Hello,

We supply schools and university labs with robotics kits, and they keep asking for a small robot car that steers like a real car. Please design the bare chassis: a four-wheeled, Ackermann-steered robot car chassis with electric drive and steering. The buyer adds controller, battery and sensors. We expect to sell 2,000 a year.

It runs indoors on dry, level floors and is stored in trays. With the wheels straight it may be at most 250 mm long, 165 mm wide and 85 mm high, and weigh no more than 1.2 kg. It must carry 2 kg on top, run at about 1 m/s, climb a 1 in 10 ramp fully loaded, and turn round inside a circle 850 mm across. It needs 12 mm under the belly for cable covers. Students do odometry, so travel must be readable at each driven wheel to 0.5 mm.

The top must take the usual boards: Raspberry Pi (58 x 49 mm holes), Jetson Nano (86 x 58 mm, M2.5) and motor drivers (44 x 44 mm, M3), with places for battery straps, two small switches and sensors. The controller gives 12 V for the drive through six-way JST XH plugs, rated 3 A, and 6 V for steering through a standard three-way servo plug. The wheels should fit the common 12 mm model-car hexagon with an M4 screw, because we want to use them on our other cars too.

Students build it with hand tools. Gluing, pressing and soldering we do before packing. A school must be able to change a drive motor or the steering motor itself.

The complete chassis should cost us about 60 euros to make, with tooling spread over the first year.

We have an assembly and packing shop. Our regular subcontractors do castings, machining, electronics, plastics and rubber moulding, sheet work, 3D printing, extrusions, woodwork and finishing.

Regards

The designer's answer:

**What the loads ask**

I allow 1 kg for the chassis, so the loaded car weighs 3 kg, or 29.4 N. A 1 in 10 ramp takes 2.9 N and rolling about 0.9 N. On two driven wheels of 65 mm that is 3.8 × 0.0325 / 2 = 0.062 N m each. For steering I assume half the weight on the front axle, 7.5 N a wheel.

The height limit sets the wheel. I want the deck above the tyres, so that its full width is free for boards. An 80 mm tyre, 5.5 mm of air, a 4 mm deck and a screw head come to 92 mm, over the limit of 85. With 65 mm tyres the deck's top is at 74.5 mm and the heads reach 76.9 mm.

**Two motors between two wheels**

In-line gearmotors with encoders are some 65 to 70 mm long. At the full 165 mm width, 26 mm tyres leave 113 mm between them, so two cannot stand end to end. I take a 12 V motor on a flat offset gearbox, with its rotor 28 mm from the output shaft. It measures 43.2 mm from gearbox face to the end of the magnet disc. Both motors behind the axle would need 86.4 mm between gearbox faces. That fits the limit, but it widens the car and needs brackets bent to opposite hands. I put one motor behind the axle and one ahead. The faces are then 78 mm apart, the car is 146 mm wide, and one bracket serves both sides, turned half round.

The gearbox is 30:1, rated at 0.1 N m and 290 rpm, which gives π × 0.065 × 290 / 60 = 0.99 m/s. Thirteen pulses a rotor turn, counted on all edges, make 13 × 4 × 30 = 1,560 counts a wheel turn, or 0.13 mm of travel, so a cheap encoder is enough as long as the car neither brakes nor reverses.

**Flat plates on pillars**

A moulded tub would be stiff and quick to assemble. I put its tool at 25,000 euros, which is 12.50 euros a kit in the first year, a fifth of the cost target before any plastic. Laser-cut sheet needs no tool. Aluminium would be tougher, but bare boards sit on this deck and acrylic insulates. All four plates are therefore 4 mm acrylic, cut from one stock thickness.

The deck is the backbone. Taken as a beam between the axles, with 20 N in the middle, it sees 680 N mm. Even on the 63 mm of width left across its middle hole and slots, that is 680 N mm / 167 mm³ = 4 MPa.

The motors hang from their own plate, 10 mm below the deck. Bolting them to the deck would put eight screw heads among the boards. The gap also holds the slack of the leads. Each motor bracket is bent 2 mm steel, and two tabs 71 mm apart push home in notches in the motor plate before the screws are tightened. An error of 0.1 mm between them turns the wheel by only 0.08 degrees.

**Steering inside 850 mm**

With a 136 mm wheelbase and kingpins 56 mm apart, the circle needs about 24 degrees at the inner wheel. I provide 30. The steering arms lean in by 12 degrees, toward the middle of the rear axle, and a tie rod 46 mm between balls joins them. The outer wheel then turns about 26 degrees, where true geometry asks for 25.

Each knuckle turns between the lower plate and a small bridge 24 mm above it. Hung from one plate, it would bend that plate with 7.5 N × 31 mm. Between two, the moment becomes about 8 N in the plane of each. Two brass posts stand on the kingpin line, and a third 10 mm behind it braces the bridge fore and aft.

The lower plate must dodge the tyres. Its waist is 48 mm wide and leaves at least 4.5 mm to the inner tyre at 30 degrees. Its nose is bevelled, since a square corner would run 1.6 mm into the outer tyre.

An upright servo with its base at the 12 mm clearance limit would put a ball on top of its horn 24 mm above the arm's. A 39 mm link would slope at 38 degrees. Laid on its side behind the axle, shaft forward, the same servo needs 22 degrees and no cut-out in the plate.

If both front wheels are blocked from rolling, scrubbing them round takes at most 2 × 0.8 × 7.5 N × 31 mm = 0.37 N m. At the left lock, the worst place, the link acts 10.6 mm from the kingpin and 13.6 mm from the servo's axis. The servo's 0.4 N m working torque gives 0.31 N m there, and its 1.27 N m stall gives 0.99. So it can do this, but only briefly. Rolling wheels need far less.

The controller limits the travel. If it fails to, a lug on the inner knuckle meets a post at about 34 degrees.

**Knuckles, hubs and wheels**

At 4,000 a year the knuckle is moulded in glass-filled nylon. One shape serves both sides when turned over. It holds two 5 × 10 × 4 mm ball bearings and a turned steel stub axle with the same 6 mm end as the motor shaft, so one bought brass coupling brings all four wheels to the 12 mm hexagon.

The wheel is an ABS rim with a moulded rubber tyre over foam. Four a car, and use on the other cars, justify the tools. The tyre is glued: 0.44 N m of stall torque at 25 mm radius is 18 N over about 1,000 mm² of bead, or 0.02 MPa.

**Leads**

Each motor has a six-way XH socket on its encoder board. The lead rises through a window in the motor plate, is tied there and lies in a loop, so that its plug can be drawn up through the deck. The motor stalls at 3.2 A, so its resistance is 3.75 ohm. With 0.3 ohm in bridge and lead it draws 12 / 4.05 = 2.96 A, just under the plug's 3 A. That is hardly any margin, and a motor held at a stall turns 2.96² × 3.75 = 33 W into heat, enough to burn fingers. Each encoder board therefore carries a resettable fuse in its motor's circuit. It holds 0.75 A, twice the motor's rated 0.36 A, and opens above 1.5 A, half the stall current. Just below that the motor still makes 1.5² × 3.75 = 8.4 W, and how hot it then gets is to be tested; if it can burn fingers, the fuse must be smaller.

The servo draws 3 A at a stall, or 18 W at 6 V. Its lead plugs into a short extension under the deck's middle hole, and the slack coiled above the servo lets both be drawn up there. The extension stays in the car when the servo is changed. The fuse in its red wire holds 1.1 A and opens above 2.2 A. How soon the fuses open at a lasting stall, and whether they stay closed in normal driving and steering, is to be tested.

**Building and repairing it**

The front axle is built upside down on the bridge: posts, knuckles, tie rod, drag link, then the lower plate to close it. The servo slides in from behind, with the horn's screw as a stud for the drag link. The rear module is bolted up separately, and the servo's extension is laid on its plate. The deck joins both with eight screws, the servo's plug is pushed into the extension, and the wheels go on last.

To change a motor, take off the wheel and coupling, cut the lead's cable tie, unplug the lead and undo four screws. The motor then slides inward and drops out. For the servo, its lead is unplugged from the extension and the front module first comes off the deck by four screws, because the forward motor stands in the way.

**Check against the brief**

- Size, wheels straight: met, 226.5 × 146 × 77 mm of the 250 × 165 × 85 allowed.
- Mass, 1.2 kg: about 1 kg by estimate; to be weighed.
- Payload, 2 kg: the deck's 4 MPa, perhaps three times that at a hole's edge, is far below the 70 or so at which acrylic breaks. Whether it sags or crazes under a load left on it is to be tested. The gearbox bushes, with the wheel's middle 21 mm outboard of the gearbox's face, are to be tested for wear.
- Speed: met, 0.99 m/s at rated load.
- Ramp: met, 0.062 N m needed against 0.1 rated.
- Turning circle: met, 0.74 m over the outer tyre against 0.85.
- Belly: met unloaded, 14.1 mm under the screw heads. With 2 kg on top the tyres may squash by 2.1 mm at most, which is to be tested.
- Odometry: met while the motors pull one way, 0.13 mm a count, but missed when the car brakes or reverses. Each time the load changes sides, the tooth play of the three gear stages adds about 0.5 mm, which is to be tested, and 0.5 + 0.13 = 0.63 mm is over the 0.5 allowed. Before release the encoder must be changed to read the output shaft instead of the rotor, with one count and the sensor's own error together within 0.88 degrees (360 × 0.5 / (π × 65)), and such a sensor will cost more. Its place and mounting, and a way past it for a motor being changed, have to be worked out; the model still has the encoders on the rotors.
- Boards, straps, switches, sensors, plugs and wheel hexagon: met, with the three board patterns, strap slots, two switch holes and M2 and M3 sensor holes in the deck. The plugs' 3 A at a stall isn't shown: bridge and lead need at least 0.25 ohm, and my 0.3 is assumed. They and the motor must be measured, and the controller must limit the current if it can pass 3 A.
- Hand tools and motor changes: met, provided spare drive motors come with encoder and magnet fitted. The nuts of a board's pillars are hard to reach under a fitted deck, so those pillars are best fitted first.
- Cost, 60 euros: not costed, and open until every piece and tool is priced. Laser-cut plates, bought pillars and couplings, and shared wheel tools serve it.

Some weak spots stay open. There is no servo saver, so a knock on one front wheel reaches the servo's gears over 31 mm; a sprung horn must be added before release. A 100 N blow there may put about 80 MPa in the lower plate at a post, by an estimate still to be tested, and that can crack acrylic, so this plate must change to aluminium 6061-T6, which yields at about 240. If the travel limit fails, the servo stalls against the stop and may strain its steel brackets past their yield point, which is to be tested once they have been made thicker. With no suspension, a wheel can lift on an uneven floor. With no differential, software must slow the inner rear wheel.

design.py (build123d, millimetres) builds the pieces and their assembly, and ends with product, the parts list, where each made piece names the folder of its shop programs. Its other words: bodies: what moves as one, the first standing still; joins: how the copies of a body hold; joints: a tree, each at 0 in the pose drawn; stops: copies that meet at the end of a range; loops: pins that close a linkage; couples: gears, screws, belts and cables; rolls: how it runs on the floor; cables: drawn only; order: each copy with the way it comes from, and how far; show: about six seconds of the product at work; along: threaded on before the wire is fixed; carries: the load of its use; yearly: how many are made in a year; spec: the ratings, loads, sizes and flows of such a product; drives: what moves each axis; tools: tool points with their payload. Part 1 of 2:

FILE: design.py
"""R3X Ackermann robot car chassis: two encoder gearmotors behind, servo steering in front.

The rear axle lies at y = 0, the nose points to -y, and the car's left is +x.
"""
from math import acos, cos, degrees, hypot, radians, sin, sqrt, tan

from build123d import *


RIGHT, LEFT = SIDES = (-1, 1)
ON_FLOOR = (Align.CENTER, Align.CENTER, Align.MIN)
HANGING = (Align.CENTER, Align.CENTER, Align.MAX)

# Threads and holes
M3, M3_PITCH, M3_CLEAR, M3_CLOSE = 3, 0.5, 3.4, 3.2  # ISO 273, medium and fine
M4, M4_PITCH, M4_CLEAR = 4, 0.7, 4.3
LEAD_IN = 0.3

# Axes
TYRE_D, TYRE_W = 65, 26
AXLE_Z = TYRE_D / 2
WHEELBASE, REAR_TRACK, FRONT_TRACK = 136, 120, 118
KINGPIN_X = 28
WHEEL_TURN = {RIGHT: 14, LEFT: 0}

# Levels
PLATE_T = 4
STANDOFF_L, POST_L, SPACER_L = 50, 24, 10
LOWER_TOP = AXLE_Z - POST_L / 2
LOWER_Z = LOWER_TOP - PLATE_T
BRIDGE_Z = LOWER_TOP + POST_L
DECK_Z = LOWER_TOP + STANDOFF_L
DECK_TOP = DECK_Z + PLATE_T
MOTOR_PLATE_TOP = DECK_Z - SPACER_L
MOTOR_PLATE_Z = MOTOR_PLATE_TOP - PLATE_T


def pairs(*spots):
    """Each spot and its mirror image across the centre line."""
    return [(side * x, y) for x, y in spots for side in SIDES]


def outline(*spots):
    """A closed outline from its left half, listed from the tail to the nose."""
    return [(-x, y) for x, y in spots] + list(spots[::-1])


def corners(centre, width, length):
    return [(centre[0] + i * width / 2, centre[1] + j * length / 2) for i in SIDES for j in SIDES]


def near(sketch, spots):
    """The sketch's corners at these spots."""
    return [sketch.vertices().sort_by_distance((x, y, 0))[0] for x, y in spots]


def turned(*spots):
    """The half section of a round piece, from (radius, z) corners."""
    with BuildSketch(Plane.XZ) as section:
        Polygon(*spots, align=None)
    return section.sketch


# Pillars
STANDOFF_SPOTS = pairs((57.5, -60), (24, -155.5))
SPACER_SPOTS = pairs((58.5, 43), (24, -54.5))
POST_X = 18.5
POST_BACK = 10  # a third post, behind the axle, braces the bridge fore and aft
BRIDGE_HOLES = pairs((POST_X, 0)) + [(0, POST_BACK)]
POST_SPOTS = [(x, y - WHEELBASE) for x, y in BRIDGE_HOLES]
STANDOFF_D, POST_AF = 6, 5
SPACER_D, PILLAR_THREAD = 8, 8  # the wide spacers spread the rear drive's load over the acrylic

# Deck
DECK_TAIL, DECK_KINK, DECK_NOSE = (71, 58), (71, -67), (56, -168)
DECK_TAIL_R, DECK_NOSE_R = 19, 15
DECK_SWITCH_D, DECK_SLOT_W = 6.5, 3
TURRET_Y, TURRET_D, TURRET_SLOT_R, TURRET_SLOT_L = -41, 15, 24.5, 26
STRAP_SLOT, STRAP_SLOT_L = (51, -36.5), 53
REAR_SLOT, REAR_SLOT_SIZE = (23.5, 12), (30, 11.5)
FRONT_SLOT_Y, FRONT_SLOT_SIZE = -103.5, (32, 12)
SWITCH_SPOTS = pairs((62.5, -53))
PI_HOLES = corners((10, 17), 58, 49) + corners((-10, -38), 58, 49)  # Raspberry Pi
DRIVER_HOLES = corners((10, 18), 44, 44) + corners((-10, -37), 44, 44)
SIDE_HOLES = pairs((31.5, 51), (66, 37.5), (61.5, -41), (65, -60), (61.5, -71.5), (20.5, -104))
NOSE_HOLES = pairs((13, -132), (30.5, -135.5), (5.5, -141), (20.5, -144.5), (30.5, -145), (49.5, -152), (5.5, -152),
                   (17, -159), (30.5, -160), (23, -164)) + [(0, -153.5)]
JETSON_HOLES, JETSON_HOLE_D = corners((3.5, 25), 86, 58), 2.8  # Jetson Nano, on M2.5
SENSOR_HOLES, SENSOR_HOLE_D = [(13.5, -126), (-13.5, -152.5)], 2.2  # M2

# Lower plate and bridge
LOWER_TAB = [(63.5, -48.5), (63.5, -72)]
LOWER_WAIST = [(42, -72), (24, -98), (24, -109), (35, -122)]
LOWER_NOSE = [(35, -152.5), (24, -166.5)]
LOWER_TAB_R, LOWER_WAIST_R, LOWER_NOSE_R = 5, 10, 2
LOWER_HOLES = pairs((5.5, -124.5), (5.5, -152))
BRIDGE_SIZE = (73, 17)
BRIDGE_LOBE_D, BRIDGE_LOBE_BLEND = 12, 8  # round the third post
PIVOT_D = 4.5

# Motor plate
MOTOR_PLATE_WING = [(64, 53.5), (64, 31.5)]
MOTOR_PLATE_NECK = [(42, 31.5), (42, -62)]
MOTOR_PLATE_R = 5
PLUG_WINDOW = (22, 14)
TIE_X, TIE_PITCH = 14, 16  # the cable ties' holes
NOTCH_SIZE, NOTCH_R = (5, 7.4), 1  # for the motor brackets' tabs

# Gearmotor: 520 motor on a flat offset gearbox
GEARBOX_X, GEARBOX_T, GEARBOX_OUT_R, GEARBOX_IN_R = 39, 10, 12, 17.5
MOTOR_OFFSET, GEARBOX_WALL = 28, 1.2
STAGES = [(0.5, 40, 12), (0.4, 42, 14), (0.4, 36, 12)]  # module, wheel, pinion, from the output back to the rotor: 30:1
GEAR_W, GEAR_GAP, GEAR_PIN_D, PRESSURE_ANGLE, BACKLASH = 2.3, 0.2, 2, 20, 0.05
MOTOR_D, MOTOR_L, CAN_WALL, FIELD_T = 33, 22.5, 1, 3.5
GEARBOX_BOSS_D, GEARBOX_BOSS_H = 12, 2
GEARBOX_HOLES, GEARBOX_THREAD, GEARBOX_PILLAR_D = corners((-24, 0), 26, 23), 7.5, 4.6
SHAFT_D, SHAFT_FLAT, SHAFT_L, SHAFT_FLAT_L = 6, 2.5, 13, 8
ROTOR_SHAFT_D, ARMATURE_D, ARMATURE_L, COMMUTATOR_D = 2, 23, 10, 5
TERMINAL_X, TERMINAL_D, TERMINAL_GAP = 12, 1.6, 2.5
MOTOR_END = -GEARBOX_T - MOTOR_L
RUN = 0.05  # radial play in bought bushes

# Encoder
BOARD_D, BOARD_T, BOARD_BORE, BOARD_TAB = 32, 1.6, 4, (20, 18)
TERMINAL_HOLE, HALL_R = 1.8, 6
FUSE_SIZE, FUSE_Y = (4.6, 3.2, 1.2), -11  # resettable, in the motor's circuit
MAGNET_D, MAGNET_T, MAGNET_HUB_D, MAGNET_HUB_L = 14, 3, 6, 2
MAGNET_SEAT_L, MAGNET_PLAY, MAGNET_VENT_D = 4, 0.04, 1  # a glued slip fit, whose floor stops on the rotor's tail and sets the air gap
HALL_H, AIR_GAP = 1.1, 0.5
MAGNET_GAP = HALL_H + AIR_GAP
WAYS, WAY_PITCH = 6, 2.5  # JST XH, as on motor driver boards: header S6B-XH-A and housing XHP-6
WAY_SPOTS = [(n - (WAYS - 1) / 2) * WAY_PITCH for n in range(WAYS)]
SOCKET_SIZE, SOCKET_DEPTH, SOCKET_WING = (17.4, 7, 6.1), 5, (1.2, 4.5)
PIN_W, PIN_BACK, PIN_DROP, PIN_HOLE = 0.64, 2.2, 3, 0.95
SOCKET_Y = BOARD_TAB[1] - SOCKET_SIZE[1]
PIN_Y = SOCKET_Y - PIN_BACK
PLUG_SIZE, PLUG_FLANGE, PLUG_KEY, PLUG_KEY_X, PLUG_GRIP = (15.7, 7.5, 4.1), (17.3, 0.8), (1, 0.8), 5.5, 0.04
PLUG_Y = BOARD_TAB[1] - SOCKET_DEPTH
LEAD_LANE_X, LEAD_BEND_R, LEAD_TURN_Y, LEAD_LIFT, SPARE_PLUG_Y = 33, 9.5, -30, 3.5, 16  # the slack of a motor lead
LEAD_PITCH = 2
SERVO_PLUG_SIZE, SERVO_PLUG_Y = (7.9, 14, 2.7), -47
SERVO_SOCKET_SIZE, SERVO_SOCKET_DEPTH, SERVO_SOCKET_EXIT, EXTENSION_PLUG_Y = (9.5, 13, 5), 5, 3.7, 4  # the extension of the servo's lead
SERVO_PLUG_BEVEL, SERVO_PLUG_LIFT = 0.7, (SERVO_SOCKET_SIZE[2] - SERVO_PLUG_SIZE[2]) / 2  # the socket's floor lifts the plug off the motor plate
SERVO_WIRES = list(zip((-1, 0, 1), ("#e08a14", "#c0281e", "#4a2c18")))  # orange, red and brown
SERVO_COIL, SERVO_COIL_R, SERVO_COIL_RISE = (-4, -77, 47), 12, 1.7  # the slack of the servo's lead, and its rise in a quarter turn
WIRE_D = 1.3  # AWG 22
TIE_W, TIE_T, TIE_HEAD = 2.5, 1, (4.5, 4.5, 3.5)

# Brackets
SHEET_T, BEND_R = 2, 2
MOTOR_BRACKET_SPAN, MOTOR_BRACKET_DROP, MOTOR_BRACKET_FOOT, MOTOR_BRACKET_R = (-47, 15), 16.5, 21, 5
MOTOR_BRACKET_TOP = MOTOR_PLATE_Z - AXLE_Z
MOTOR_FOOT_HOLES = [(10, 8), (-2, 16), (-37, 16), (-42, 8)]  # along the bracket, and inboard of the gearbox face
BOSS_HOLE_D = 12.4
TAB_W, TAB_H, TAB_ROOT, TAB_RELIEF, TAB_LEAD_IN = 5, 3.5, 6, 2, 1  # two tabs, pushed home in the motor plate's notches, square the axle
TAB_SPOTS = [end + way * (TAB_RELIEF + TAB_W / 2) for end, way in zip(MOTOR_BRACKET_SPAN, SIDES)]
SERVO_BRACKET_W, SERVO_BRACKET_H, SERVO_BRACKET_FOOT, SERVO_BRACKET_R = 9, 22, 22, 2
SERVO_FOOT_HOLES = (9, 17)

# Standard servo, 40 x 20 x 40.5, with a 25T spline
SERVO_X, SERVO_Y = -15, -55
SERVO_L, SERVO_W, SERVO_H, SERVO_CASE_H, SERVO_SHAFT_IN = 40, 20, 40.5, 36.5, 10
SERVO_MID = SERVO_L / 2 - SERVO_SHAFT_IN
EAR_Z, EAR_T, EAR_SIZE, EAR_PITCH = 27, 2.5, (54.4, 18.5), (49.5, 10)
EAR_HOLES, EAR_HOLE_D, EAR_MOUTH = corners((SERVO_MID, 0), *EAR_PITCH), 4.4, 2.4
SPLINE_TEETH, SPLINE_D, SPLINE_ROOT, SPLINE_L, SPLINE_PLAY = 25, 5.9, 5.4, 4, 0.05
SERVO_LEAD_Z, SERVO_GROMMET = 5, (2, 6, 3.5)
SERVO_R, SERVO_SEAMS, SERVO_CASE_SCREWS = 1.5, (3, 25), corners((SERVO_MID, 0), 35, 15)
SERVO_DOME, SERVO_DOME_H, SERVO_BOSS_D = (9, 6, 13), 2, 13
OUTPUT_SUNK, OUTPUT_THREAD = 6, 7
SPLINE_END = SERVO_H + SPLINE_L

# Horn and links
HORN_R, HORN_T, HORN_HUB_D, HORN_TIP_D, HORN_SOCKET_L, HORN_FLOOR = 20, 3.5, 11, 7, 3.5, 2
HORN_LEAN = 7  # toward the drag link when running straight, so that the horn stands well short of dead centre at both stops
BALL_D, BALL_H, BALL_NECK_D, BALL_FOOT_D, BALL_FOOT_H = 6, 6, 4, 5.5, 0.7
EYE_D, EYE_T, SHANK_D, SHANK_FROM, SHANK_TO, SHANK_THREAD = 8.5, 2.6, 5, 5.5, 14, 7.7
TIE_ROD_L, DRAG_ROD_L, ROD_THREAD = 31, 25, 10
STEER_RANGE = (-30, 30)  # the controller's limits: 30 degrees at the inner wheel, 26 at the outer
INNER_STOP, OUTER_STOP = 34, 28.6  # where the inner knuckle's lug meets its post

# Knuckle and hub
BEARING_BORE, BEARING_D, BEARING_W, BEARING_INNER_D = 5, 10, 4, 6.6  # MR105ZZ
BARREL_D, BARREL_FROM, BARREL_TO, BARREL_BORE = 14, -3.5, 12, 8.4
SEAT_RIBS, SEAT_RIB_R, SEAT_RIB_CIRCLE = 6, 0.6, 11
SEAT_D, CREST_D = BEARING_D + 0.1, BEARING_D - 0.1  # a seat grips by its crush ribs alone
KNUCKLE_H, KNUCKLE_BOSS_D, PILOT_D, PILOT_TIP_D, PILOT_DEPTH = 22.8, 6, 2.15, 2.05, 5.5
KINGPIN_SCREW_D, KINGPIN_SCREW_L, KINGPIN_SCREW_PITCH = 2.5, 10, 1.12
ARM_EYE, ARM_ROOT, ARM_W, ARM_T, ARM_HOLE_D = (-5, 24), (3, 5), 8, 4.5, 3.2
LUG_ROOT, LUG_W = (1, 8), 6
LUG_TIP = Vector(POST_X - KINGPIN_X, (POST_AF + LUG_W) / 2).rotate(Axis.Z, -INNER_STOP)
DRAFT, BOSS_BLEND, ARM_BLEND = 1, 0.4, 0.8
BUSH_D, BUSH_L, BUSH_FLANGE_D, BUSH_FLANGE_T, BUSH_BORE = PIVOT_D - 0.06, 4.6, 7, 0.4, 2.6
JOURNAL_D, COLLAR_D, COLLAR_L, STUB_D, STUB_L, END_PLAY = BEARING_BORE - 0.02, 6.6, 1, SHAFT_D - 0.03, 10, 0.2
CLIP_GROOVE_D, CLIP_D, CLIP_MOUTH, CLIP_T, CLIP_GROOVE_W, CLIP_LAND = 3.2, 7, 2.7, 0.6, 0.7, 1  # DIN 6799

# Coupling, with the 12 mm hexagon of 1/10 model wheels
HEX_AF, HEX_L, COUPLING_D, COUPLING_L, COUPLING_BORE_L, SET_SCREW_Z = 12, 6, 11.8, 18, 10.5, 6.5

# Rim
RIM_LIP_R, RIM_LIP_T, RIM_SEAT_R, RIM_INNER_R, RIM_DRAFT, RIM_BLEND = 26.5, 1.5, 24.8, 23, 0.3, 0.4
RIM_LEAD_IN = 0.9  # on the inboard lip, over which the tyre goes on
HUB_FLOOR, HUB_FACE, HUB_FACE_R, HUB_R, SOCKET_AF, HUB_SOCKET_L = 0, 2.5, 4.8, 8.6, 12.2, 5
SPOKES, SPOKE_TIP_W, SPOKE_ROOT_W, SPOKE_T, SPOKE_BLEND = 10, 4.2, 3, 3, 0.6
DISH_FRONT = [(20, TYRE_W / 2), (13, 10.4), (HUB_FACE_R, HUB_FACE)]
DISH_BACK = [(20, TYRE_W / 2 - SPOKE_T), (14, 7.5), (7.2, HUB_FLOOR)]

# Tyre
SHOULDER_R, TREAD_DEPTH, TREAD_PITCHES, SIPE_W = 3.5, 0.8, 24, 0.7
TYRE_INNER_R, TYRE_INNER_W, TYRE_INNER_FILLET, BEAD_R = 29.8, 20, 0.8, RIM_SEAT_R - 0.5  # the beads are stretched onto the seat and glued
GROOVE_RUN_OUT = (30, 13.4)
CENTRE_BLOCK = [(-2.55, -3.8), (-2.55, 0.55), (1.45, 0.55), (1.45, 3.8), (-5.3, 3.8), (-6.25, 2.9), (-6.25, -1.5), (-3.4, -3.8)]
CENTRE_SIPE = [(-4.4, -0.9), (-4.4, 2.2), (0, 2.2)]
SHOULDER_FROM, SHOULDER_L, SHOULDER_CORNER, SHOULDER_TURN = 7.15, 7.4, 1.1, 4.5
SHOULDER_SIPE = [(-11.2, -2.15), (-8.7, -2.15), (-8.7, 2.15), (-11.2, 2.15)]
SHOULDER_NOTCH = [(-10.3, 0), (-16, 0)]
FOAM_T, FOAM_D, FOAM_BORE = 10, 61.4, 48  # squeezed by a quarter between rim and tyre

# Pan heads, WN 1412 and ISO 7045: diameter, height, diameter of the crown
PAN_HEADS = {KINGPIN_SCREW_D: (4.4, 1.8, 2.8), M3: (5.6, 2.4, 3.2), M4: (8, 3.1, 4.9)}
WASHERS = {M3: (3.2, 7, 0.5), M4: (4.3, 9, 0.8)}  # ISO 7089
SET_SCREW_L = 4
NUT_AF, NUT_H, JAM_NUT_H, LOCKNUT_D, LOCKNUT_H = 5.5, 2.4, 1.5, 5.2, 4

MOTOR_SCREW_SPOTS = [(side * (GEARBOX_X - inboard), side * along) for side in SIDES for along, inboard in MOTOR_FOOT_HOLES]
NOTCH_SPOTS = [(side * (GEARBOX_X + NOTCH_SIZE[0] / 2), side * along) for side in SIDES for along in TAB_SPOTS]
SERVO_BRACKET_SPOTS = [(SERVO_X + SERVO_MID + side * EAR_PITCH[0] / 2, SERVO_Y - EAR_Z) for side in SIDES]
SERVO_SCREW_SPOTS = [(x, y + back) for x, y in SERVO_BRACKET_SPOTS for back in SERVO_FOOT_HOLES]
KINGPIN_SPOTS = pairs((KINGPIN_X, -WHEELBASE))
TIE_SPOTS = [(-side * TIE_X, -side * MOTOR_OFFSET) for side in SIDES]


# ---------------------------------------------------------------- plates

def deck_sketch():
    with BuildSketch() as deck:
        Polygon(*outline(DECK_TAIL, DECK_KINK, DECK_NOSE), align=None)
        fillet(near(deck, pairs(DECK_TAIL)), DECK_TAIL_R)
        fillet(near(deck, pairs(DECK_NOSE)), DECK_NOSE_R)
        with Locations((0, TURRET_Y)):
            Circle(TURRET_D / 2, mode=Mode.SUBTRACT)
            with PolarLocations(TURRET_SLOT_R, 4):
                SlotOverall(TURRET_SLOT_L, DECK_SLOT_W, mode=Mode.SUBTRACT)
        with Locations(*pairs(STRAP_SLOT)):
            SlotOverall(STRAP_SLOT_L, DECK_SLOT_W, rotation=90, mode=Mode.SUBTRACT)
        with Locations(*pairs(REAR_SLOT)):
            SlotOverall(*REAR_SLOT_SIZE, mode=Mode.SUBTRACT)
        with Locations((0, FRONT_SLOT_Y)):
            SlotOverall(*FRONT_SLOT_SIZE, mode=Mode.SUBTRACT)
        with Locations(*SWITCH_SPOTS):
            Circle(DECK_SWITCH_D / 2, mode=Mode.SUBTRACT)
        with Locations(*STANDOFF_SPOTS, *SPACER_SPOTS, *PI_HOLES, *DRIVER_HOLES, *SIDE_HOLES, *NOSE_HOLES):
            Circle(M3_CLOSE / 2, mode=Mode.SUBTRACT)
    return deck.sketch


def make_deck():
    with BuildPart() as deck:
        extrude(deck_sketch(), PLATE_T)
        with Locations(*JETSON_HOLES):
            Hole(JETSON_HOLE_D / 2)
        with Locations(*SENSOR_HOLES):
            Hole(SENSOR_HOLE_D / 2)
    return deck.part


def lower_plate_sketch():
    with BuildSketch() as plate:
        Polygon(*outline(*LOWER_TAB, *LOWER_WAIST, *LOWER_NOSE), align=None)
        fillet(near(plate, pairs(*LOWER_TAB)), LOWER_TAB_R)
        fillet(near(plate, pairs(*LOWER_WAIST)), LOWER_WAIST_R)
        fillet(near(plate, pairs(*LOWER_NOSE)), LOWER_NOSE_R)
        with Locations(*STANDOFF_SPOTS, *POST_SPOTS, *LOWER_HOLES):
            Circle(M3_CLOSE / 2, mode=Mode.SUBTRACT)
        with Locations(*SERVO_SCREW_SPOTS):
            Circle(M3_CLEAR / 2, mode=Mode.SUBTRACT)
    return plate.sketch


def make_lower_plate():
    with BuildPart() as plate:
        extrude(lower_plate_sketch(), PLATE_T)
        with Locations(*[(x, y, PLATE_T) for x, y in KINGPIN_SPOTS]):
            CounterSinkHole(PIVOT_D / 2, PIVOT_D / 2 + LEAD_IN, counter_sink_angle=90)
    return plate.part


def bridge_sketch():
    with BuildSketch() as bridge:
        SlotOverall(*BRIDGE_SIZE)
        with Locations((0, POST_BACK)):
            Circle(BRIDGE_LOBE_D / 2)
        fillet(near(bridge, pairs((BRIDGE_LOBE_D / 2, BRIDGE_SIZE[1] / 2))), BRIDGE_LOBE_BLEND)
        with Locations(*BRIDGE_HOLES):
            Circle(M3_CLOSE / 2, mode=Mode.SUBTRACT)
    return bridge.sketch


def make_bridge():
    """Its chamfered face looks down, at the knuckles."""
    with BuildPart() as bridge:
        extrude(bridge_sketch(), PLATE_T)
        with Locations(*[(side * KINGPIN_X, 0, PLATE_T) for side in SIDES]):
            CounterSinkHole(PIVOT_D / 2, PIVOT_D / 2 + LEAD_IN, counter_sink_angle=90)
    return bridge.part


def motor_plate_sketch():
    with BuildSketch() as plate:
        Polygon(*outline(*MOTOR_PLATE_WING, *MOTOR_PLATE_NECK), align=None)
        fillet(plate.vertices(), MOTOR_PLATE_R)
        with Locations(*[(0, side * MOTOR_OFFSET) for side in SIDES]):
            SlotOverall(*PLUG_WINDOW, rotation=90, mode=Mode.SUBTRACT)
        with Locations(*NOTCH_SPOTS):
            RectangleRounded(*NOTCH_SIZE, NOTCH_R, mode=Mode.SUBTRACT)
        with Locations(*SPACER_SPOTS):
            Circle(M3_CLOSE / 2, mode=Mode.SUBTRACT)
        with Locations(*MOTOR_SCREW_SPOTS, *[(x, y + end * TIE_PITCH / 2) for x, y in TIE_SPOTS for end in SIDES]):
            Circle(M3_CLEAR / 2, mode=Mode.SUBTRACT)
    return plate.sketch


def make_motor_plate():
    with BuildPart() as plate:
        extrude(motor_plate_sketch(), PLATE_T)
    return plate.part


# ---------------------------------------------------------------- brackets

def angle_section(foot, upright):
    """A bent angle with its outer corner at the origin, its foot along x and its upright along y."""
    with BuildSketch() as section:
        Polygon((0, 0), (foot, 0), (foot, SHEET_T), (SHEET_T, SHEET_T), (SHEET_T, upright), (0, upright), align=None)
        fillet(near(section, [(SHEET_T, SHEET_T)]), BEND_R)
        fillet(near(section, [(0, 0)]), BEND_R + SHEET_T)
    return section.sketch


def motor_bracket_tabs():
    """One at each end of the upright, parted from the bend by a relief."""
    relief_foot = MOTOR_BRACKET_TOP - BEND_R - SHEET_T - TAB_RELIEF
    top, root = MOTOR_BRACKET_TOP + TAB_H, relief_foot - TAB_ROOT
    with BuildSketch() as tabs:
        for end, way in zip(MOTOR_BRACKET_SPAN, SIDES):
            inner, outer = end + way * TAB_RELIEF, end + way * (TAB_RELIEF + TAB_W)
            Polygon(*[(end, root - TAB_W), (outer, root), (outer, top), (inner, top), (inner, relief_foot), (end, relief_foot)][::way], align=None)
        chamfer(tabs.vertices().group_by(Axis.Y)[-1], TAB_LEAD_IN)
    return tabs.sketch


def make_motor_bracket():
    """In the gearmotor's frame: the gearbox bears on z = 0, the foot lies overhead at +y."""
    start, end = MOTOR_BRACKET_SPAN
    corner = Plane((start, MOTOR_BRACKET_TOP, SHEET_T), x_dir=(0, 0, -1), z_dir=(-1, 0, 0))
    with BuildPart() as bracket:
        extrude(corner * angle_section(MOTOR_BRACKET_FOOT + SHEET_T, MOTOR_BRACKET_TOP + MOTOR_BRACKET_DROP), end - start, dir=(1, 0, 0))
        fillet(bracket.edges().filter_by(Axis.Z).group_by(Axis.Y)[0] + bracket.edges().filter_by(Axis.Y).group_by(Axis.Z)[0], MOTOR_BRACKET_R)
        extrude(motor_bracket_tabs(), SHEET_T, dir=(0, 0, 1))
        Hole(BOSS_HOLE_D / 2)
        with Locations(*GEARBOX_HOLES):
            Hole(M3_CLEAR / 2)
        with Locations(*[Location((along, MOTOR_BRACKET_TOP, -inboard), (90, 0, 0)) for along, inboard in MOTOR_FOOT_HOLES]):
            Hole(M3_CLEAR / 2, SHEET_T + 1)
    return bracket.part


SERVO_BRACKET_HOLES = [AXLE_Z - LOWER_TOP + side * EAR_PITCH[1] / 2 for side in SIDES]


def make_servo_bracket():
    """It stands on z = 0; the servo's ear bears on y = 0."""
    with BuildPart() as bracket:
        extrude(Plane.YZ * angle_section(SERVO_BRACKET_FOOT, SERVO_BRACKET_H), SERVO_BRACKET_W / 2, both=True)
        fillet(bracket.edges().filter_by(Axis.Z).group_by(Axis.Y)[-1] + bracket.edges().filter_by(Axis.Y).group_by(Axis.Z)[-1], SERVO_BRACKET_R)
        with Locations(*[(0, back) for back in SERVO_FOOT_HOLES]):
            Hole(M3_CLEAR / 2, SHEET_T + 1)
        with Locations(*[Location((0, 0, z), (90, 0, 0)) for z in SERVO_BRACKET_HOLES]):
            Hole(M3_CLEAR / 2, SHEET_T + 1)
    return bracket.part


# ---------------------------------------------------------------- steering

def bearing_bore():
    """Both bearing seats, with their ribs, and the way between them, along x."""
    crest, way = CREST_D / 2, BARREL_BORE / 2
    with BuildPart() as bore:
        revolve(Plane.YZ * turned((0, BARREL_FROM), (crest + LEAD_IN, BARREL_FROM), (crest, BARREL_FROM + LEAD_IN), (crest, BARREL_FROM + BEARING_W),
                                  (way, BARREL_FROM + BEARING_W), (way + 0.1, BARREL_TO - BEARING_W), (crest, BARREL_TO - BEARING_W),
                                  (crest, BARREL_TO - LEAD_IN), (crest + LEAD_IN, BARREL_TO), (0, BARREL_TO)), Axis.X)
        with BuildSketch(Plane.YZ.offset(BARREL_FROM), Plane.YZ.offset(BARREL_TO - BEARING_W)):
            Circle(SEAT_D / 2)
            with PolarLocations(SEAT_RIB_CIRCLE / 2, SEAT_RIBS):
                Circle(SEAT_RIB_R, mode=Mode.SUBTRACT)
        extrude(amount=BEARING_W)
    return bore.part


def make_knuckle():
    """The kingpin is z and the axle x; turned over, it serves the other side. The lug beside the arm ends the steering on the post."""
    bore, top = bearing_bore(), KNUCKLE_H / 2
    with BuildPart() as knuckle:
        with BuildSketch(Plane.YZ.offset(BARREL_FROM)):
            Circle(BARREL_D / 2)
        extrude(amount=BARREL_TO - BARREL_FROM)
        with BuildSketch():
            Circle(KNUCKLE_BOSS_D / 2)
        extrude(amount=top, both=True, taper=DRAFT)
        fillet(knuckle.edges(Select.NEW), BOSS_BLEND)
        with BuildSketch():
            SlotArc(Edge.make_line(ARM_ROOT, ARM_EYE), ARM_W)
            with Locations(ARM_EYE):
                Circle(ARM_HOLE_D / 2, mode=Mode.SUBTRACT)
        extrude(amount=ARM_T / 2, both=True)
        fillet(knuckle.edges(Select.NEW), ARM_BLEND)
        with BuildSketch():
            SlotArc(Edge.make_line(LUG_ROOT, LUG_TIP), LUG_W)
        extrude(amount=ARM_T / 2, both=True)
        fillet(knuckle.edges(Select.NEW).filter_by(Axis.Z).sort_by(Axis.Y)[-1], ARM_BLEND)
        add(bore, mode=Mode.SUBTRACT)
        pilot = revolve(turned((0, top), (PILOT_D / 2 + LEAD_IN, top), (PILOT_D / 2, top - LEAD_IN), (PILOT_TIP_D / 2, top - PILOT_DEPTH), (0, top - PILOT_DEPTH)),
                        Axis.Z, mode=Mode.SUBTRACT)
        mirror(pilot, Plane.XY, mode=Mode.SUBTRACT)
    return knuckle.part


def make_kingpin_bush():
    """The flange lies on the knuckle, at z = 0. Its screw's head is no wider than the sleeve, so a thick plate can't be clamped."""
    top = BUSH_FLANGE_T + BUSH_L
    with BuildPart() as bush:
        Cylinder(BUSH_FLANGE_D / 2, BUSH_FLANGE_T, align=ON_FLOOR)
        Cylinder(BUSH_D / 2, top, align=ON_FLOOR)
        chamfer(bush.edges().group_by(Axis.Z)[-1], LEAD_IN)
        Hole(BUSH_BORE / 2)
    return bush.part


GROOVE_Z = BARREL_FROM - BARREL_TO - END_PLAY  # the clip groove's outboard wall, from the collar
AXLE_FOOT = GROOVE_Z - CLIP_GROOVE_W - CLIP_LAND
AXLE_TIP = COLLAR_L + STUB_L


def make_stub_axle():
    """The collar bears on the outer bearing, at z = 0."""
    journal, groove, stub = JOURNAL_D / 2, CLIP_GROOVE_D / 2, STUB_D / 2
    with BuildPart() as axle:
        revolve(turned((0, AXLE_FOOT), (journal - LEAD_IN, AXLE_FOOT), (journal, AXLE_FOOT + LEAD_IN), (journal, GROOVE_Z - CLIP_GROOVE_W),
                       (groove, GROOVE_Z - CLIP_GROOVE_W), (groove, GROOVE_Z), (journal, GROOVE_Z), (journal, 0), (COLLAR_D / 2, 0),
                       (COLLAR_D / 2, COLLAR_L), (stub, COLLAR_L), (stub, AXLE_TIP - LEAD_IN), (stub - LEAD_IN, AXLE_TIP), (0, AXLE_TIP)), Axis.Z)
        with Locations((-SHAFT_FLAT, 0, AXLE_TIP)):
            Box(SHAFT_D, SHAFT_D, SHAFT_FLAT_L, align=(Align.MAX, Align.CENTER, Align.MAX), mode=Mode.SUBTRACT)
    return axle.part


def link_rod(length):
    with BuildPart() as rod:
        Cylinder(M3 / 2, length)
        chamfer(rod.edges().filter_by(GeomType.CIRCLE), LEAD_IN)
    return rod.part


def make_tie_rod():
    return link_rod(TIE_ROD_L)


def make_drag_rod():
    return link_rod(DRAG_ROD_L)


# ---------------------------------------------------------------- wheels

def dish_section():
    """The half section that hub and spokes are cut from."""
    face, buried = TYRE_W / 2, (RIM_INNER_R + RIM_SEAT_R) / 2
    with BuildSketch(Plane.XZ) as section:
        with BuildLine():
            Polyline(DISH_BACK[0], (buried, face - SPOKE_T), (buried, face), DISH_FRONT[0])
            ThreePointArc(*DISH_FRONT)
            Polyline(DISH_FRONT[-1], (0, HUB_FACE), (0, HUB_FLOOR), DISH_BACK[-1])
            ThreePointArc(*DISH_BACK)
        make_face()
    return section.sketch


def make_rim():
    """Its outer face looks to +z."""
    face, well, hub_end = TYRE_W / 2, TYRE_W / 2 - RIM_LIP_T, HUB_FLOOR - HUB_SOCKET_L
    with BuildPart() as rim:
        with BuildSketch(Plane.XY.offset(face)):
            Circle(HUB_R)
        extrude(amount=-face, taper=DRAFT)
        with BuildSketch(Plane.XY.offset(face)):
            with PolarLocations(0, SPOKES):
                Polygon((HUB_FACE_R + 1, -SPOKE_ROOT_W / 2), (RIM_SEAT_R, -SPOKE_TIP_W / 2), (RIM_SEAT_R, SPOKE_TIP_W / 2), (HUB_FACE_R + 1, SPOKE_ROOT_W / 2), align=None)
        extrude(amount=-face, taper=DRAFT)
        revolve(dish_section(), Axis.Z, mode=Mode.INTERSECT)
        hub_r = HUB_R - (face - HUB_FACE) * sin(radians(DRAFT)) / cos(radians(DRAFT))
        with BuildSketch(Plane.XY.offset(HUB_FACE)):
            Circle(hub_r)
        extrude(amount=hub_end - HUB_FACE, taper=DRAFT)
        with BuildSketch(Plane.XY.offset(HUB_FLOOR)):
            RegularPolygon(SOCKET_AF / 2, 6, major_radius=False)
        extrude(amount=-HUB_SOCKET_L, taper=-DRAFT / 2, mode=Mode.SUBTRACT)
        chamfer(rim.edges().filter_by(GeomType.LINE).group_by(Axis.Z)[0], LEAD_IN)
        Hole(M4_CLEAR / 2)
        with BuildSketch(Plane.XZ) as barrel:
            Polygon((RIM_INNER_R, face), (RIM_LIP_R - LEAD_IN, face), (RIM_LIP_R, face - LEAD_IN), (RIM_LIP_R, well), (RIM_SEAT_R, well),
                    (RIM_SEAT_R, -well), (RIM_LIP_R, -well), (RIM_LIP_R, RIM_LEAD_IN - face), (RIM_LIP_R - RIM_LEAD_IN, -face),
                    (RIM_INNER_R + RIM_DRAFT, -face), align=None)
            fillet(near(barrel, [(RIM_SEAT_R, way * well) for way in SIDES]), RIM_BLEND)
        revolve(axis=Axis.Z)
        spoke_level = rim.edges().filter_by_position(Axis.Z, face - SPOKE_T + 1, face - 1)
        spoke_ends = spoke_level.filter_by(lambda edge: abs(hypot(edge.center().X, edge.center().Y) - RIM_INNER_R) < RIM_DRAFT)
        fillet(spoke_ends, SPOKE_BLEND)
    return rim.part


def tyre_section():
    side, well, inner, crown = TYRE_W / 2, TYRE_W / 2 - RIM_LIP_T, TYRE_INNER_W / 2, TYRE_D / 2
    half = [(crown, side), (RIM_LIP_R, side), (RIM_LIP_R, well), (BEAD_R, well), (BEAD_R, inner), (TYRE_INNER_R, inner)]
    with BuildSketch(Plane.XZ) as section:
        Polygon(*half, *[(r, -z) for r, z in half[::-1]], align=None)
        fillet(near(section, [(crown, way * side) for way in SIDES]), SHOULDER_R)
        fillet(near(section, [(TYRE_INNER_R, way * inner) for way in SIDES]), TYRE_INNER_FILLET)
    return section.sketch


def sipe(path):
    """A narrow groove along a path of straight runs."""
    with BuildSketch() as groove:
        for (x0, y0), (x1, y1) in zip(path, path[1:]):
            with Locations(((x0 + x1) / 2, (y0 + y1) / 2)):
                Rectangle(abs(x1 - x0) + SIPE_W, abs(y1 - y0) + SIPE_W)
    return groove.sketch


def tread_blocks():
    """One centre block and one shoulder block, with x across the tread; each stands twice in a pitch, turned half round."""
    with BuildSketch() as centre:
        Polygon(*CENTRE_BLOCK, align=None)
        add(sipe(CENTRE_SIPE), mode=Mode.SUBTRACT)
    with BuildSketch() as shoulder:
        with Locations((-SHOULDER_FROM, 0)):
            Rectangle(SHOULDER_L, SHOULDER_L, align=(Align.MAX, Align.CENTER))
        chamfer(shoulder.vertices().group_by(Axis.X)[-1], SHOULDER_CORNER)
        add([sipe(SHOULDER_SIPE), sipe(SHOULDER_NOTCH)], mode=Mode.SUBTRACT)
    return centre.sketch, shoulder.sketch


def tread_grooves():
    """The net of grooves: a skin round the tread, less the blocks."""
    crown, flat = TYRE_D / 2, TYRE_W / 2 - SHOULDER_R
    half = [(crown - TREAD_DEPTH, flat), GROOVE_RUN_OUT, (crown + 0.5, GROOVE_RUN_OUT[1])]
    centre, shoulder = tread_blocks()
    blocks = []
    for way in SIDES:
        tangent = Plane((crown + 1, 0, 0), x_dir=(0, 0, -way), z_dir=(1, 0, 0))
        blocks += [extrude(tangent * centre, SHOULDER_R + 1, dir=(-1, 0, 0)),
                   extrude(tangent * shoulder, SHOULDER_R + 1, dir=(-1, 0, 0)).rotate(Axis.Z, way * SHOULDER_TURN)]
    with BuildPart() as grooves:
        revolve(turned(*half, *[(r, -z) for r, z in half[::-1]]), Axis.Z)
        with PolarLocations(0, TREAD_PITCHES):
            add(blocks, mode=Mode.SUBTRACT)
    return grooves.part


def make_tyre():
    grooves = tread_grooves()
    with BuildPart() as tyre:
        revolve(tyre_section(), Axis.Z)
        add(grooves, mode=Mode.SUBTRACT)
    return tyre.part


def make_foam_ring():
    with BuildPart() as ring:
        Cylinder(FOAM_D / 2, FOAM_T, align=ON_FLOOR)
        Hole(FOAM_BORE / 2)
    return ring.part


# ---------------------------------------------------------------- encoder board

def board_sketch():
    with BuildSketch() as board:
        Circle(BOARD_D / 2)
        Rectangle(*BOARD_TAB, align=(Align.CENTER, Align.MIN))
        fillet(board.vertices().filter_by(lambda corner: corner.Y > 0), 1)
        Circle(BOARD_BORE / 2, mode=Mode.SUBTRACT)
    return board.sketch


def make_encoder_board():
    with BuildPart() as board:
        extrude(board_sketch(), BOARD_T)
        with Locations(*pairs((TERMINAL_X, 0))):
            Hole(TERMINAL_HOLE / 2)
        with Locations(*[(x, PIN_Y) for x in WAY_SPOTS]):
            Hole(PIN_HOLE / 2)
    return board.part


# ---------------------------------------------------------------- bought units

ARMATURE_Z = -GEARBOX_T - 5
GEAR_LEVELS = [-GEARBOX_WALL - GEAR_GAP / 2 - n * (GEAR_W + GEAR_GAP) for n in range(len(STAGES))]
CENTRES = [module * (wheel + pinion) / 2 for module, wheel, pinion in STAGES]


def gear_train():
    """Output, second gear, first gear and rotor: where each stands, and the way from each to the next."""
    left = MOTOR_OFFSET - CENTRES[0]
    rise = degrees(acos((CENTRES[1] ** 2 + left ** 2 - CENTRES[2] ** 2) / (2 * CENTRES[1] * left)))
    fall = degrees(acos((CENTRES[2] ** 2 + left ** 2 - CENTRES[1] ** 2) / (2 * CENTRES[2] * left)))
    ways, spots = (180, 180 - rise, 180 + fall), [Vector(0, 0)]
    for centre, way in zip(CENTRES, ways):
        spots.append(spots[-1] + Vector(centre, 0).rotate(Axis.Z, way))
    return spots, ways


GEAR_SPOTS, GEAR_WAYS = gear_train()


def lobes(first_r, second_r, distance):
    """Two circles, at the origin and along +x, joined by their tangents."""
    lean = (first_r - second_r) / distance
    rise = sqrt(1 - lean ** 2)
    with BuildSketch() as shape:
        with BuildLine():
            first = ThreePointArc((first_r * lean, first_r * rise), (-first_r, 0), (first_r * lean, -first_r * rise))
            second = ThreePointArc((distance + second_r * lean, -second_r * rise), (distance + second_r, 0), (distance + second_r * lean, second_r * rise))
            Line(first @ 1, second @ 0)
            Line(second @ 1, first @ 0)
        make_face()
    return shape.sketch


def gear_sketch(module, teeth):
    """Involute teeth, the first of them on +x."""
    pitch = module * teeth / 2
    base, root, tip = pitch * cos(radians(PRESSURE_ANGLE)), pitch - 1.25 * module, pitch + 0.9 * module

    def half_width(r):
        roll = acos(min(base / r, 1))
        return 90 / teeth + degrees(tan(radians(PRESSURE_ANGLE)) - radians(PRESSURE_ANGLE) - tan(roll) + roll - BACKLASH / (2 * pitch))

    def flank(tooth, way):
        return [Vector(r, 0).rotate(Axis.Z, 360 * tooth / teeth + way * half_width(r)) for r in (root, pitch, tip)]

    with BuildSketch() as gear:
        with BuildLine():
            for tooth in range(teeth):
                rising, falling = flank(tooth, -1), flank(tooth, 1)
                ThreePointArc(*rising)
                Line(rising[-1], falling[-1])
                ThreePointArc(*falling)
                Line(falling[0], flank(tooth + 1, -1)[0])
        make_face()
    return gear.sketch


def make_gearbox():
    """Its face is z = 0 and its shaft points to +z; the motor stands behind it, at -x."""
    with BuildPart() as gearbox:
        extrude(Rot(0, 0, 180) * lobes(GEARBOX_OUT_R, GEARBOX_IN_R, MOTOR_OFFSET), GEARBOX_T, dir=(0, 0, -1))
        Cylinder(GEARBOX_BOSS_D / 2, GEARBOX_BOSS_H, align=ON_FLOOR)
        chamfer(gearbox.edges().group_by(Axis.Z)[-1], LEAD_IN)
        with BuildSketch(Plane.XY.offset(-GEARBOX_WALL)):
            add(lobes(GEARBOX_OUT_R - GEARBOX_WALL, GEARBOX_IN_R - GEARBOX_WALL, MOTOR_OFFSET), rotation=180)
            with Locations(*GEARBOX_HOLES):
                Circle(GEARBOX_PILLAR_D / 2, mode=Mode.SUBTRACT)
            with Locations(*GEAR_SPOTS[1:3]):
                Circle(GEAR_PIN_D / 2, mode=Mode.SUBTRACT)
        extrude(amount=2 * GEARBOX_WALL - GEARBOX_T, mode=Mode.SUBTRACT)
        Hole(SHAFT_D / 2 + RUN)
        with Locations((-MOTOR_OFFSET, 0, -GEARBOX_T)):
            Hole(ROTOR_SHAFT_D, GEARBOX_WALL)
        with Locations(*GEARBOX_HOLES):
            Hole(M3 / 2, GEARBOX_THREAD)
    return gearbox.part


def make_output_shaft():
    module, wheel, _ = STAGES[0]
    with BuildPart() as shaft:
        with Locations((0, 0, SHAFT_L)):
            Cylinder(SHAFT_D / 2, SHAFT_L + GEARBOX_T, align=HANGING)
        chamfer(shaft.edges().group_by(Axis.Z)[-1], LEAD_IN)
        with Locations((0, 0, GEAR_LEVELS[0])):
            Cylinder(SHAFT_D / 2 + 0.6, GEARBOX_T - 2 * GEARBOX_WALL - GEAR_GAP, align=HANGING)
        extrude(Pos(0, 0, GEAR_LEVELS[0]) * gear_sketch(module, wheel), GEAR_W, dir=(0, 0, -1))
        with Locations((-SHAFT_FLAT, 0, SHAFT_L)):
            Box(SHAFT_D, SHAFT_D, SHAFT_FLAT_L, align=(Align.MAX, Align.CENTER, Align.MAX), mode=Mode.SUBTRACT)
    return shaft.part


def compound_gear(stage):
    """The pinion of that stage, on the wheel of the next."""
    (pinion_module, _, pinion), (wheel_module, wheel, _) = STAGES[stage:stage + 2]
    with BuildPart() as gear:
        with Locations((0, 0, GEAR_LEVELS[0])):
            Cylinder(0.8 * GEAR_PIN_D, GEARBOX_T - 2 * GEARBOX_WALL - GEAR_GAP, align=HANGING)
        extrude(Pos(0, 0, GEAR_LEVELS[stage]) * gear_sketch(pinion_module, pinion), GEAR_W + GEAR_GAP, dir=(0, 0, -1))
        extrude(Pos(0, 0, GEAR_LEVELS[stage + 1]) * gear_sketch(wheel_module, wheel), GEAR_W, dir=(0, 0, -1))
        Hole(GEAR_PIN_D / 2 + RUN / 2)
    return gear.part


def make_motor_can():
    """The can with its two field magnets, its brush cap and the terminals that carry the encoder board."""
    bore = MOTOR_D / 2 - CAN_WALL
    with BuildPart() as can:
        with Locations((0, 0, -GEARBOX_T)):
            Cylinder(MOTOR_D / 2, MOTOR_L, align=HANGING)
        fillet(can.edges().filter_by(GeomType.CIRCLE), 1)
        with Locations((0, 0, -GEARBOX_T - CAN_WALL)):
            Cylinder(bore, MOTOR_L - 3 * CAN_WALL, align=HANGING, mode=Mode.SUBTRACT)
        with BuildSketch(Plane.XY.offset(ARMATURE_Z + 1)):
            Circle(bore + CAN_WALL / 2)
            Circle(bore - FIELD_T, mode=Mode.SUBTRACT)
            Rectangle(MOTOR_D / 3, MOTOR_D, mode=Mode.SUBTRACT)
        extrude(amount=-ARMATURE_L - 2)
        with Locations(*[(side * TERMINAL_X, 0, MOTOR_END) for side in SIDES]):
            Cylinder(TERMINAL_D, TERMINAL_GAP, align=HANGING)
            Cylinder(TERMINAL_D / 2, TERMINAL_GAP + BOARD_T + 1, align=HANGING)
        Hole(ROTOR_SHAFT_D / 2 + RUN / 2)
    return can.part


def make_rotor():
    """Pinion, three-pole armature and commutator on one shaft."""
    module, _, pinion = STAGES[-1]
    tail = MOTOR_END - TERMINAL_GAP - BOARD_T - MAGNET_GAP - MAGNET_SEAT_L
    with BuildPart() as rotor:
        with Locations((0, 0, tail)):
            Cylinder(ROTOR_SHAFT_D / 2, GEAR_LEVELS[-1] - tail, align=ON_FLOOR)
        chamfer(rotor.edges().group_by(Axis.Z)[0], LEAD_IN)
        extrude(Pos(0, 0, GEAR_LEVELS[-1]) * gear_sketch(module, pinion), GEAR_W, dir=(0, 0, -1))
        with Locations((0, 0, -GEARBOX_T - CAN_WALL - RUN)):
            Cylinder(COMMUTATOR_D / 2, MOTOR_L - 3 * CAN_WALL - 2 * RUN, align=HANGING)
        with BuildSketch(Plane.XY.offset(ARMATURE_Z)):
            Circle(ARMATURE_D / 2)
            with PolarLocations(ARMATURE_D / 2, 3):
                SlotOverall(ARMATURE_D / 1.5, 2.5, mode=Mode.SUBTRACT)
        extrude(amount=-ARMATURE_L)
    return rotor.part


def ring(outside, bore, width):
    with BuildPart() as part:
        Cylinder(outside / 2, width, align=ON_FLOOR)
        Hole(bore / 2)
    return part.part


def make_magnet_disc():
    """Its poles face the Hall latches, at z = 0."""
    bore = (ROTOR_SHAFT_D + MAGNET_PLAY) / 2
    with BuildPart() as disc:
        Cylinder(MAGNET_D / 2, MAGNET_T, align=ON_FLOOR)
        Cylinder(MAGNET_HUB_D / 2, MAGNET_T + MAGNET_HUB_L, align=ON_FLOOR)
        with Locations(Rot(180, 0, 0)):
            CounterSinkHole(bore, bore + LEAD_IN, MAGNET_SEAT_L, counter_sink_angle=90)
        Hole(MAGNET_VENT_D / 2)
    return disc.part


def make_socket():
    """It stands on z = 0, with its pins behind y = 0 and its mouth toward +y."""
    width, depth, height = SOCKET_SIZE
    with BuildPart() as socket:
        Box(*SOCKET_SIZE, align=(Align.CENTER, Align.MIN, Align.MIN))
        with Locations((0, depth, height / 2)):
            Box(PLUG_SIZE[0] - PLUG_GRIP, SOCKET_DEPTH, PLUG_SIZE[2] - PLUG_GRIP, align=(Align.CENTER, Align.MAX, Align.CENTER), mode=Mode.SUBTRACT)
            with Locations(*pairs((PLUG_KEY_X, 0))):
                Box(PLUG_KEY[0] + 0.2, SOCKET_DEPTH, height, align=(Align.CENTER, Align.MAX, Align.MIN), mode=Mode.SUBTRACT)
        with Locations(*pairs(((width - SOCKET_WING[0]) / 2, 0))):
            Box(*SOCKET_WING, height / 2, align=(Align.CENTER, Align.MAX, Align.MIN))
        with Locations(*[(x, -PIN_BACK, height / 2) for x in WAY_SPOTS]):
            Box(PIN_W, PIN_BACK, PIN_W, align=(Align.CENTER, Align.MIN, Align.MAX))
            Box(PIN_W, PIN_W, height / 2 + PIN_DROP, align=HANGING)
    return socket.part


def make_motor_plug():
    """Its nose is y = 0 and its wires leave toward +y; two ribs key it."""
    _, length, height = PLUG_SIZE
    with BuildPart() as plug:
        Box(*PLUG_SIZE, align=(Align.CENTER, Align.MIN, Align.CENTER))
        with Locations(*pairs((PLUG_KEY_X, 0))):
            Box(PLUG_KEY[0], length, height / 2 + PLUG_KEY[1], align=(Align.CENTER, Align.MIN, Align.MIN))
        chamfer(plug.edges().group_by(Axis.Y)[0], LEAD_IN)
        with Locations((0, length)):
            Box(*PLUG_FLANGE, height, align=(Align.CENTER, Align.MAX, Align.CENTER))
    return plug.part


def make_servo_plug():
    """JR servo plug, keyed by two bevelled edges; its wires leave toward -y."""
    with BuildPart() as plug:
        Box(*SERVO_PLUG_SIZE, align=(Align.CENTER, Align.MAX, Align.MIN))
        chamfer(plug.edges().filter_by(Axis.Y).group_by(Axis.Z)[-1], SERVO_PLUG_BEVEL)
    return plug.part


def make_servo_socket():
    """Its mouth, at y = 0, grips the servo's plug all round; the fuse sits behind it and the wires leave toward +y."""
    with BuildPart() as mouth:
        with Locations((0, 0, SERVO_PLUG_LIFT + PLUG_GRIP / 2)):
            Box(SERVO_PLUG_SIZE[0] - PLUG_GRIP, SERVO_SOCKET_DEPTH, SERVO_PLUG_SIZE[2] - PLUG_GRIP, align=(Align.CENTER, Align.MIN, Align.MIN))
        chamfer(mouth.edges().filter_by(Axis.Y).group_by(Axis.Z)[-1], SERVO_PLUG_BEVEL)
    with BuildPart() as socket:
        Box(*SERVO_SOCKET_SIZE, align=(Align.CENTER, Align.MIN, Align.MIN))
        add(mouth.part, mode=Mode.SUBTRACT)
    return socket.part


def make_motor_fuse():
    with BuildPart() as fuse:
        Box(*FUSE_SIZE, align=ON_FLOOR)
    return fuse.part


def spline_points(play=0):
    """The 25T servo spline."""
    radii = ((SPLINE_D + play) / 2, (SPLINE_ROOT + play) / 2)
    return [(radii[n % 2] * cos(radians(180 * n / SPLINE_TEETH)), radii[n % 2] * sin(radians(180 * n / SPLINE_TEETH))) for n in range(2 * SPLINE_TEETH)]


def make_servo():
    """A case in three parts, closed by four screws; its base is z = 0 and its output turns about z."""
    with BuildPart() as servo:
        with BuildSketch():
            with Locations((SERVO_MID, 0)):
                RectangleRounded(SERVO_L, SERVO_W, SERVO_R)
        extrude(amount=SERVO_CASE_H)
        chamfer(servo.edges().group_by(Axis.Z)[0] + servo.edges().group_by(Axis.Z)[-1], 2 * LEAD_IN)
        with BuildSketch(*[Plane.XY.offset(z) for z in SERVO_SEAMS]):
            with Locations((SERVO_MID, 0)):
                Rectangle(SERVO_L + 1, SERVO_W + 1)
                RectangleRounded(SERVO_L - LEAD_IN, SERVO_W - LEAD_IN, SERVO_R, mode=Mode.SUBTRACT)
        extrude(amount=LEAD_IN, mode=Mode.SUBTRACT)
        with BuildSketch():
            with Locations(*SERVO_CASE_SCREWS):
                Circle(1.7)
                Circle(1.4, mode=Mode.SUBTRACT)
                Rectangle(1.8, 0.4)
                Rectangle(0.4, 1.8)
        extrude(amount=1, mode=Mode.SUBTRACT)
        with BuildSketch(Plane.XY.offset(EAR_Z)):
            with Locations((SERVO_MID, 0)):
                RectangleRounded(*EAR_SIZE, SERVO_R)
            with Locations(*EAR_HOLES):
                Circle(EAR_HOLE_D / 2, mode=Mode.SUBTRACT)
            with Locations(*corners((SERVO_MID, 0), EAR_SIZE[0], EAR_PITCH[1])):
                Rectangle(EAR_HOLE_D, EAR_MOUTH, mode=Mode.SUBTRACT)
        extrude(amount=EAR_T)
        with Locations((SERVO_MID, 0, EAR_Z + EAR_T)):
            Box(EAR_SIZE[0] - SERVO_R, SERVO_R, SERVO_R, align=ON_FLOOR)
        extrude(Pos(0, 0, SERVO_CASE_H) * lobes(*SERVO_DOME), SERVO_DOME_H)
        Cylinder(SERVO_BOSS_D / 2, SERVO_H, align=ON_FLOOR)
        with Locations((-SERVO_SHAFT_IN, 0, SERVO_LEAD_Z)):
            Box(*SERVO_GROMMET)
        with Locations((0, 0, SERVO_H)):
            Hole(SPLINE_D / 2 + 2 * RUN, OUTPUT_SUNK)
    return servo.part


def make_servo_output():
    with BuildPart() as output:
        with Locations((0, 0, SERVO_H)):
            Cylinder(SPLINE_D / 2 + RUN, OUTPUT_SUNK - RUN, align=HANGING)
        with BuildSketch(Plane.XY.offset(SERVO_H)):
            Polygon(*spline_points(), align=None)
        extrude(amount=SPLINE_L)
        with Locations((0, 0, SPLINE_END)):
            Hole(M3 / 2, OUTPUT_THREAD)
    return output.part

def make_horn():
    """The floor of its splined socket, z = 0, is screwed down on the end of the servo's shaft."""
    mouth, root = (SPLINE_D + SPLINE_PLAY) / 2 + LEAD_IN, SPLINE_ROOT / 2
    with BuildPart() as horn:
        extrude(Pos(0, 0, HORN_FLOOR) * lobes(HORN_HUB_D / 2, HORN_TIP_D / 2, HORN_R), HORN_T, dir=(0, 0, -1))
        Cylinder(HORN_HUB_D / 2, HORN_SOCKET_L, align=HANGING)
        with BuildSketch():
            Polygon(*spline_points(SPLINE_PLAY), align=None)
        extrude(amount=-HORN_SOCKET_L, mode=Mode.SUBTRACT)
        with Locations((0, 0, -HORN_SOCKET_L)):
            Cone(mouth, root, mouth - root, align=ON_FLOOR, mode=Mode.SUBTRACT)
        Hole(M3_CLOSE / 2)
        with Locations((HORN_R, 0)):
            Hole(M3 / 2)
    return horn.part


def make_ball_end():
    """The nylon eye, with its shank along +x."""
    with BuildPart() as end:
        Cylinder(EYE_D / 2, EYE_T)
        Box(SHANK_FROM + 1, SHANK_D - 1, EYE_T, align=(Align.MIN, Align.CENTER, Align.CENTER))
        with BuildSketch(Plane.YZ.offset(SHANK_FROM)):
            Circle(SHANK_D / 2)
        extrude(amount=SHANK_TO - SHANK_FROM)
        with BuildSketch(Plane.YZ.offset(SHANK_TO)):
            Circle(M3 / 2)
        extrude(amount=-SHANK_THREAD, mode=Mode.SUBTRACT)
        Sphere(BALL_D / 2 + RUN, mode=Mode.SUBTRACT)
    return end.part


def make_ball():
    """Its foot, at -z, bears on the arm."""
    with BuildPart() as ball:
        Sphere(BALL_D / 2)
        Cylinder(BALL_NECK_D / 2, BALL_H)
        with Locations((0, 0, -BALL_H / 2)):
            Cone(BALL_FOOT_D / 2, BALL_NECK_D / 2, BALL_FOOT_H, align=ON_FLOOR)
        Hole(M3 / 2 + RUN)
    return ball.part


def hex_blank(across, length):
    """Hexagon bar with its corners chamfered at both ends."""
    flat, corner = across / 2 - 0.1, across / sqrt(3) + 0.1
    rise = corner - flat
    with BuildPart() as blank:
        with BuildSketch():
            RegularPolygon(across / 2, 6, major_radius=False)
        extrude(amount=length)
        revolve(turned((0, 0), (flat, 0), (corner, rise), (corner, length - rise), (flat, length), (0, length)), Axis.Z, mode=Mode.INTERSECT)
    return blank.part


def make_standoff():
    with BuildPart() as standoff:
        Cylinder(STANDOFF_D / 2, STANDOFF_L, align=ON_FLOOR)
        chamfer(standoff.edges().filter_by(GeomType.CIRCLE), LEAD_IN)
        with Locations(Rot(180, 0, 0), Pos(0, 0, STANDOFF_L)):
            Hole(M3 / 2, PILLAR_THREAD)
    return standoff.part


def make_post():
    with BuildPart() as post:
        add(hex_blank(POST_AF, POST_L))
        with Locations(Rot(180, 0, 0), Pos(0, 0, POST_L)):
            Hole(M3 / 2, PILLAR_THREAD)
    return post.part


def make_spacer():
    with BuildPart() as spacer:
        Cylinder(SPACER_D / 2, SPACER_L, align=ON_FLOOR)
        chamfer(spacer.edges().filter_by(GeomType.CIRCLE), LEAD_IN)
        Hole(M3 / 2)
    return spacer.part


def make_coupling():
    """The shaft enters at z = 0; the wheel sits on the hexagon."""
    bore, neck = SHAFT_D / 2, COUPLING_D / 2
    with BuildPart() as coupling:
        add(hex_blank(HEX_AF, COUPLING_L))
        revolve(turned((neck - LEAD_IN, 0), (HEX_AF, 0), (HEX_AF, COUPLING_L - HEX_L), (neck, COUPLING_L - HEX_L), (neck, LEAD_IN)), Axis.Z, mode=Mode.SUBTRACT)
        revolve(turned((0, 0), (bore + LEAD_IN, 0), (bore, LEAD_IN), (bore, COUPLING_BORE_L), (0, COUPLING_BORE_L)), Axis.Z, mode=Mode.SUBTRACT)
        Hole(M4 / 2)
        with Locations(Location((0, 0, SET_SCREW_Z), (0, -90, 0))):
            Cylinder(M3 / 2, HEX_AF, align=ON_FLOOR, mode=Mode.SUBTRACT)
    return coupling.part


def pan_screw(d, length, point=0.4):
    head_d, head_h, crown_d = PAN_HEADS[d]
    with BuildPart() as screw:
        with BuildSketch(Plane.XZ):
            with BuildLine():
                Polyline((crown_d / 2, head_h), (0, head_h), (0, -length), (d / 2 - point, -length), (d / 2, point - length),
                         (d / 2, 0), (head_d / 2, 0), (head_d / 2, head_h / 2))
                TangentArc((head_d / 2, head_h / 2), (crown_d / 2, head_h), tangent=(0, 1))
            make_face()
        revolve(axis=Axis.Z)
        with BuildSketch(Plane.XY.offset(head_h)):
            with PolarLocations(0, 2, angular_range=180):
                Rectangle(0.95 * d, 0.25 * d)
        extrude(amount=-0.55 * head_h, mode=Mode.SUBTRACT)
    return screw.part


def make_set_screw():
    with BuildPart() as screw:
        Cylinder(M3 / 2, SET_SCREW_L, align=HANGING)
        chamfer(screw.edges().group_by(Axis.Z)[0], 0.35)
        with BuildSketch():
            RegularPolygon(0.75, 6, major_radius=False)
        extrude(amount=-1.5, mode=Mode.SUBTRACT)
    return screw.part


def make_locknut():
    with BuildPart() as nut:
        add(hex_blank(NUT_AF, NUT_H))
        Cylinder(LOCKNUT_D / 2, LOCKNUT_H, align=ON_FLOOR)
        fillet(nut.edges().group_by(Axis.Z)[-1], 0.4)
        Hole(M3 / 2)
    return nut.part


def make_jam_nut():
    with BuildPart() as nut:
        add(hex_blank(NUT_AF, JAM_NUT_H))
        Hole(M3 / 2)
    return nut.part


def make_clip():
    with BuildPart() as clip:
        add(ring(CLIP_D, CLIP_GROOVE_D, CLIP_T))
        Box(CLIP_D, CLIP_MOUTH, 2 * CLIP_T, align=(Align.MIN, Align.CENTER, Align.CENTER), mode=Mode.SUBTRACT)
    return clip.part


def make_cable_tie():
    """Drawn tight round the motor plate, whose underside is z = 0, and round the wires that lie on it."""
    span, height = TIE_PITCH - 2 * TIE_T, PLATE_T + WIRE_D
    with BuildPart() as tie:
        with BuildSketch(Plane.YZ):
            with Locations((0, height / 2)):
                RectangleRounded(span + 2 * TIE_T, height + 2 * TIE_T, TIE_T + LEAD_IN)
                RectangleRounded(span, height, LEAD_IN, mode=Mode.SUBTRACT)
        extrude(amount=TIE_W / 2, both=True)
        with Locations((0, span / 2, height)):
            Box(*TIE_HEAD, align=ON_FLOOR)
    return tie.part


# ---------------------------------------------------------------- places

FLIP = Rot(0, 180, 0)
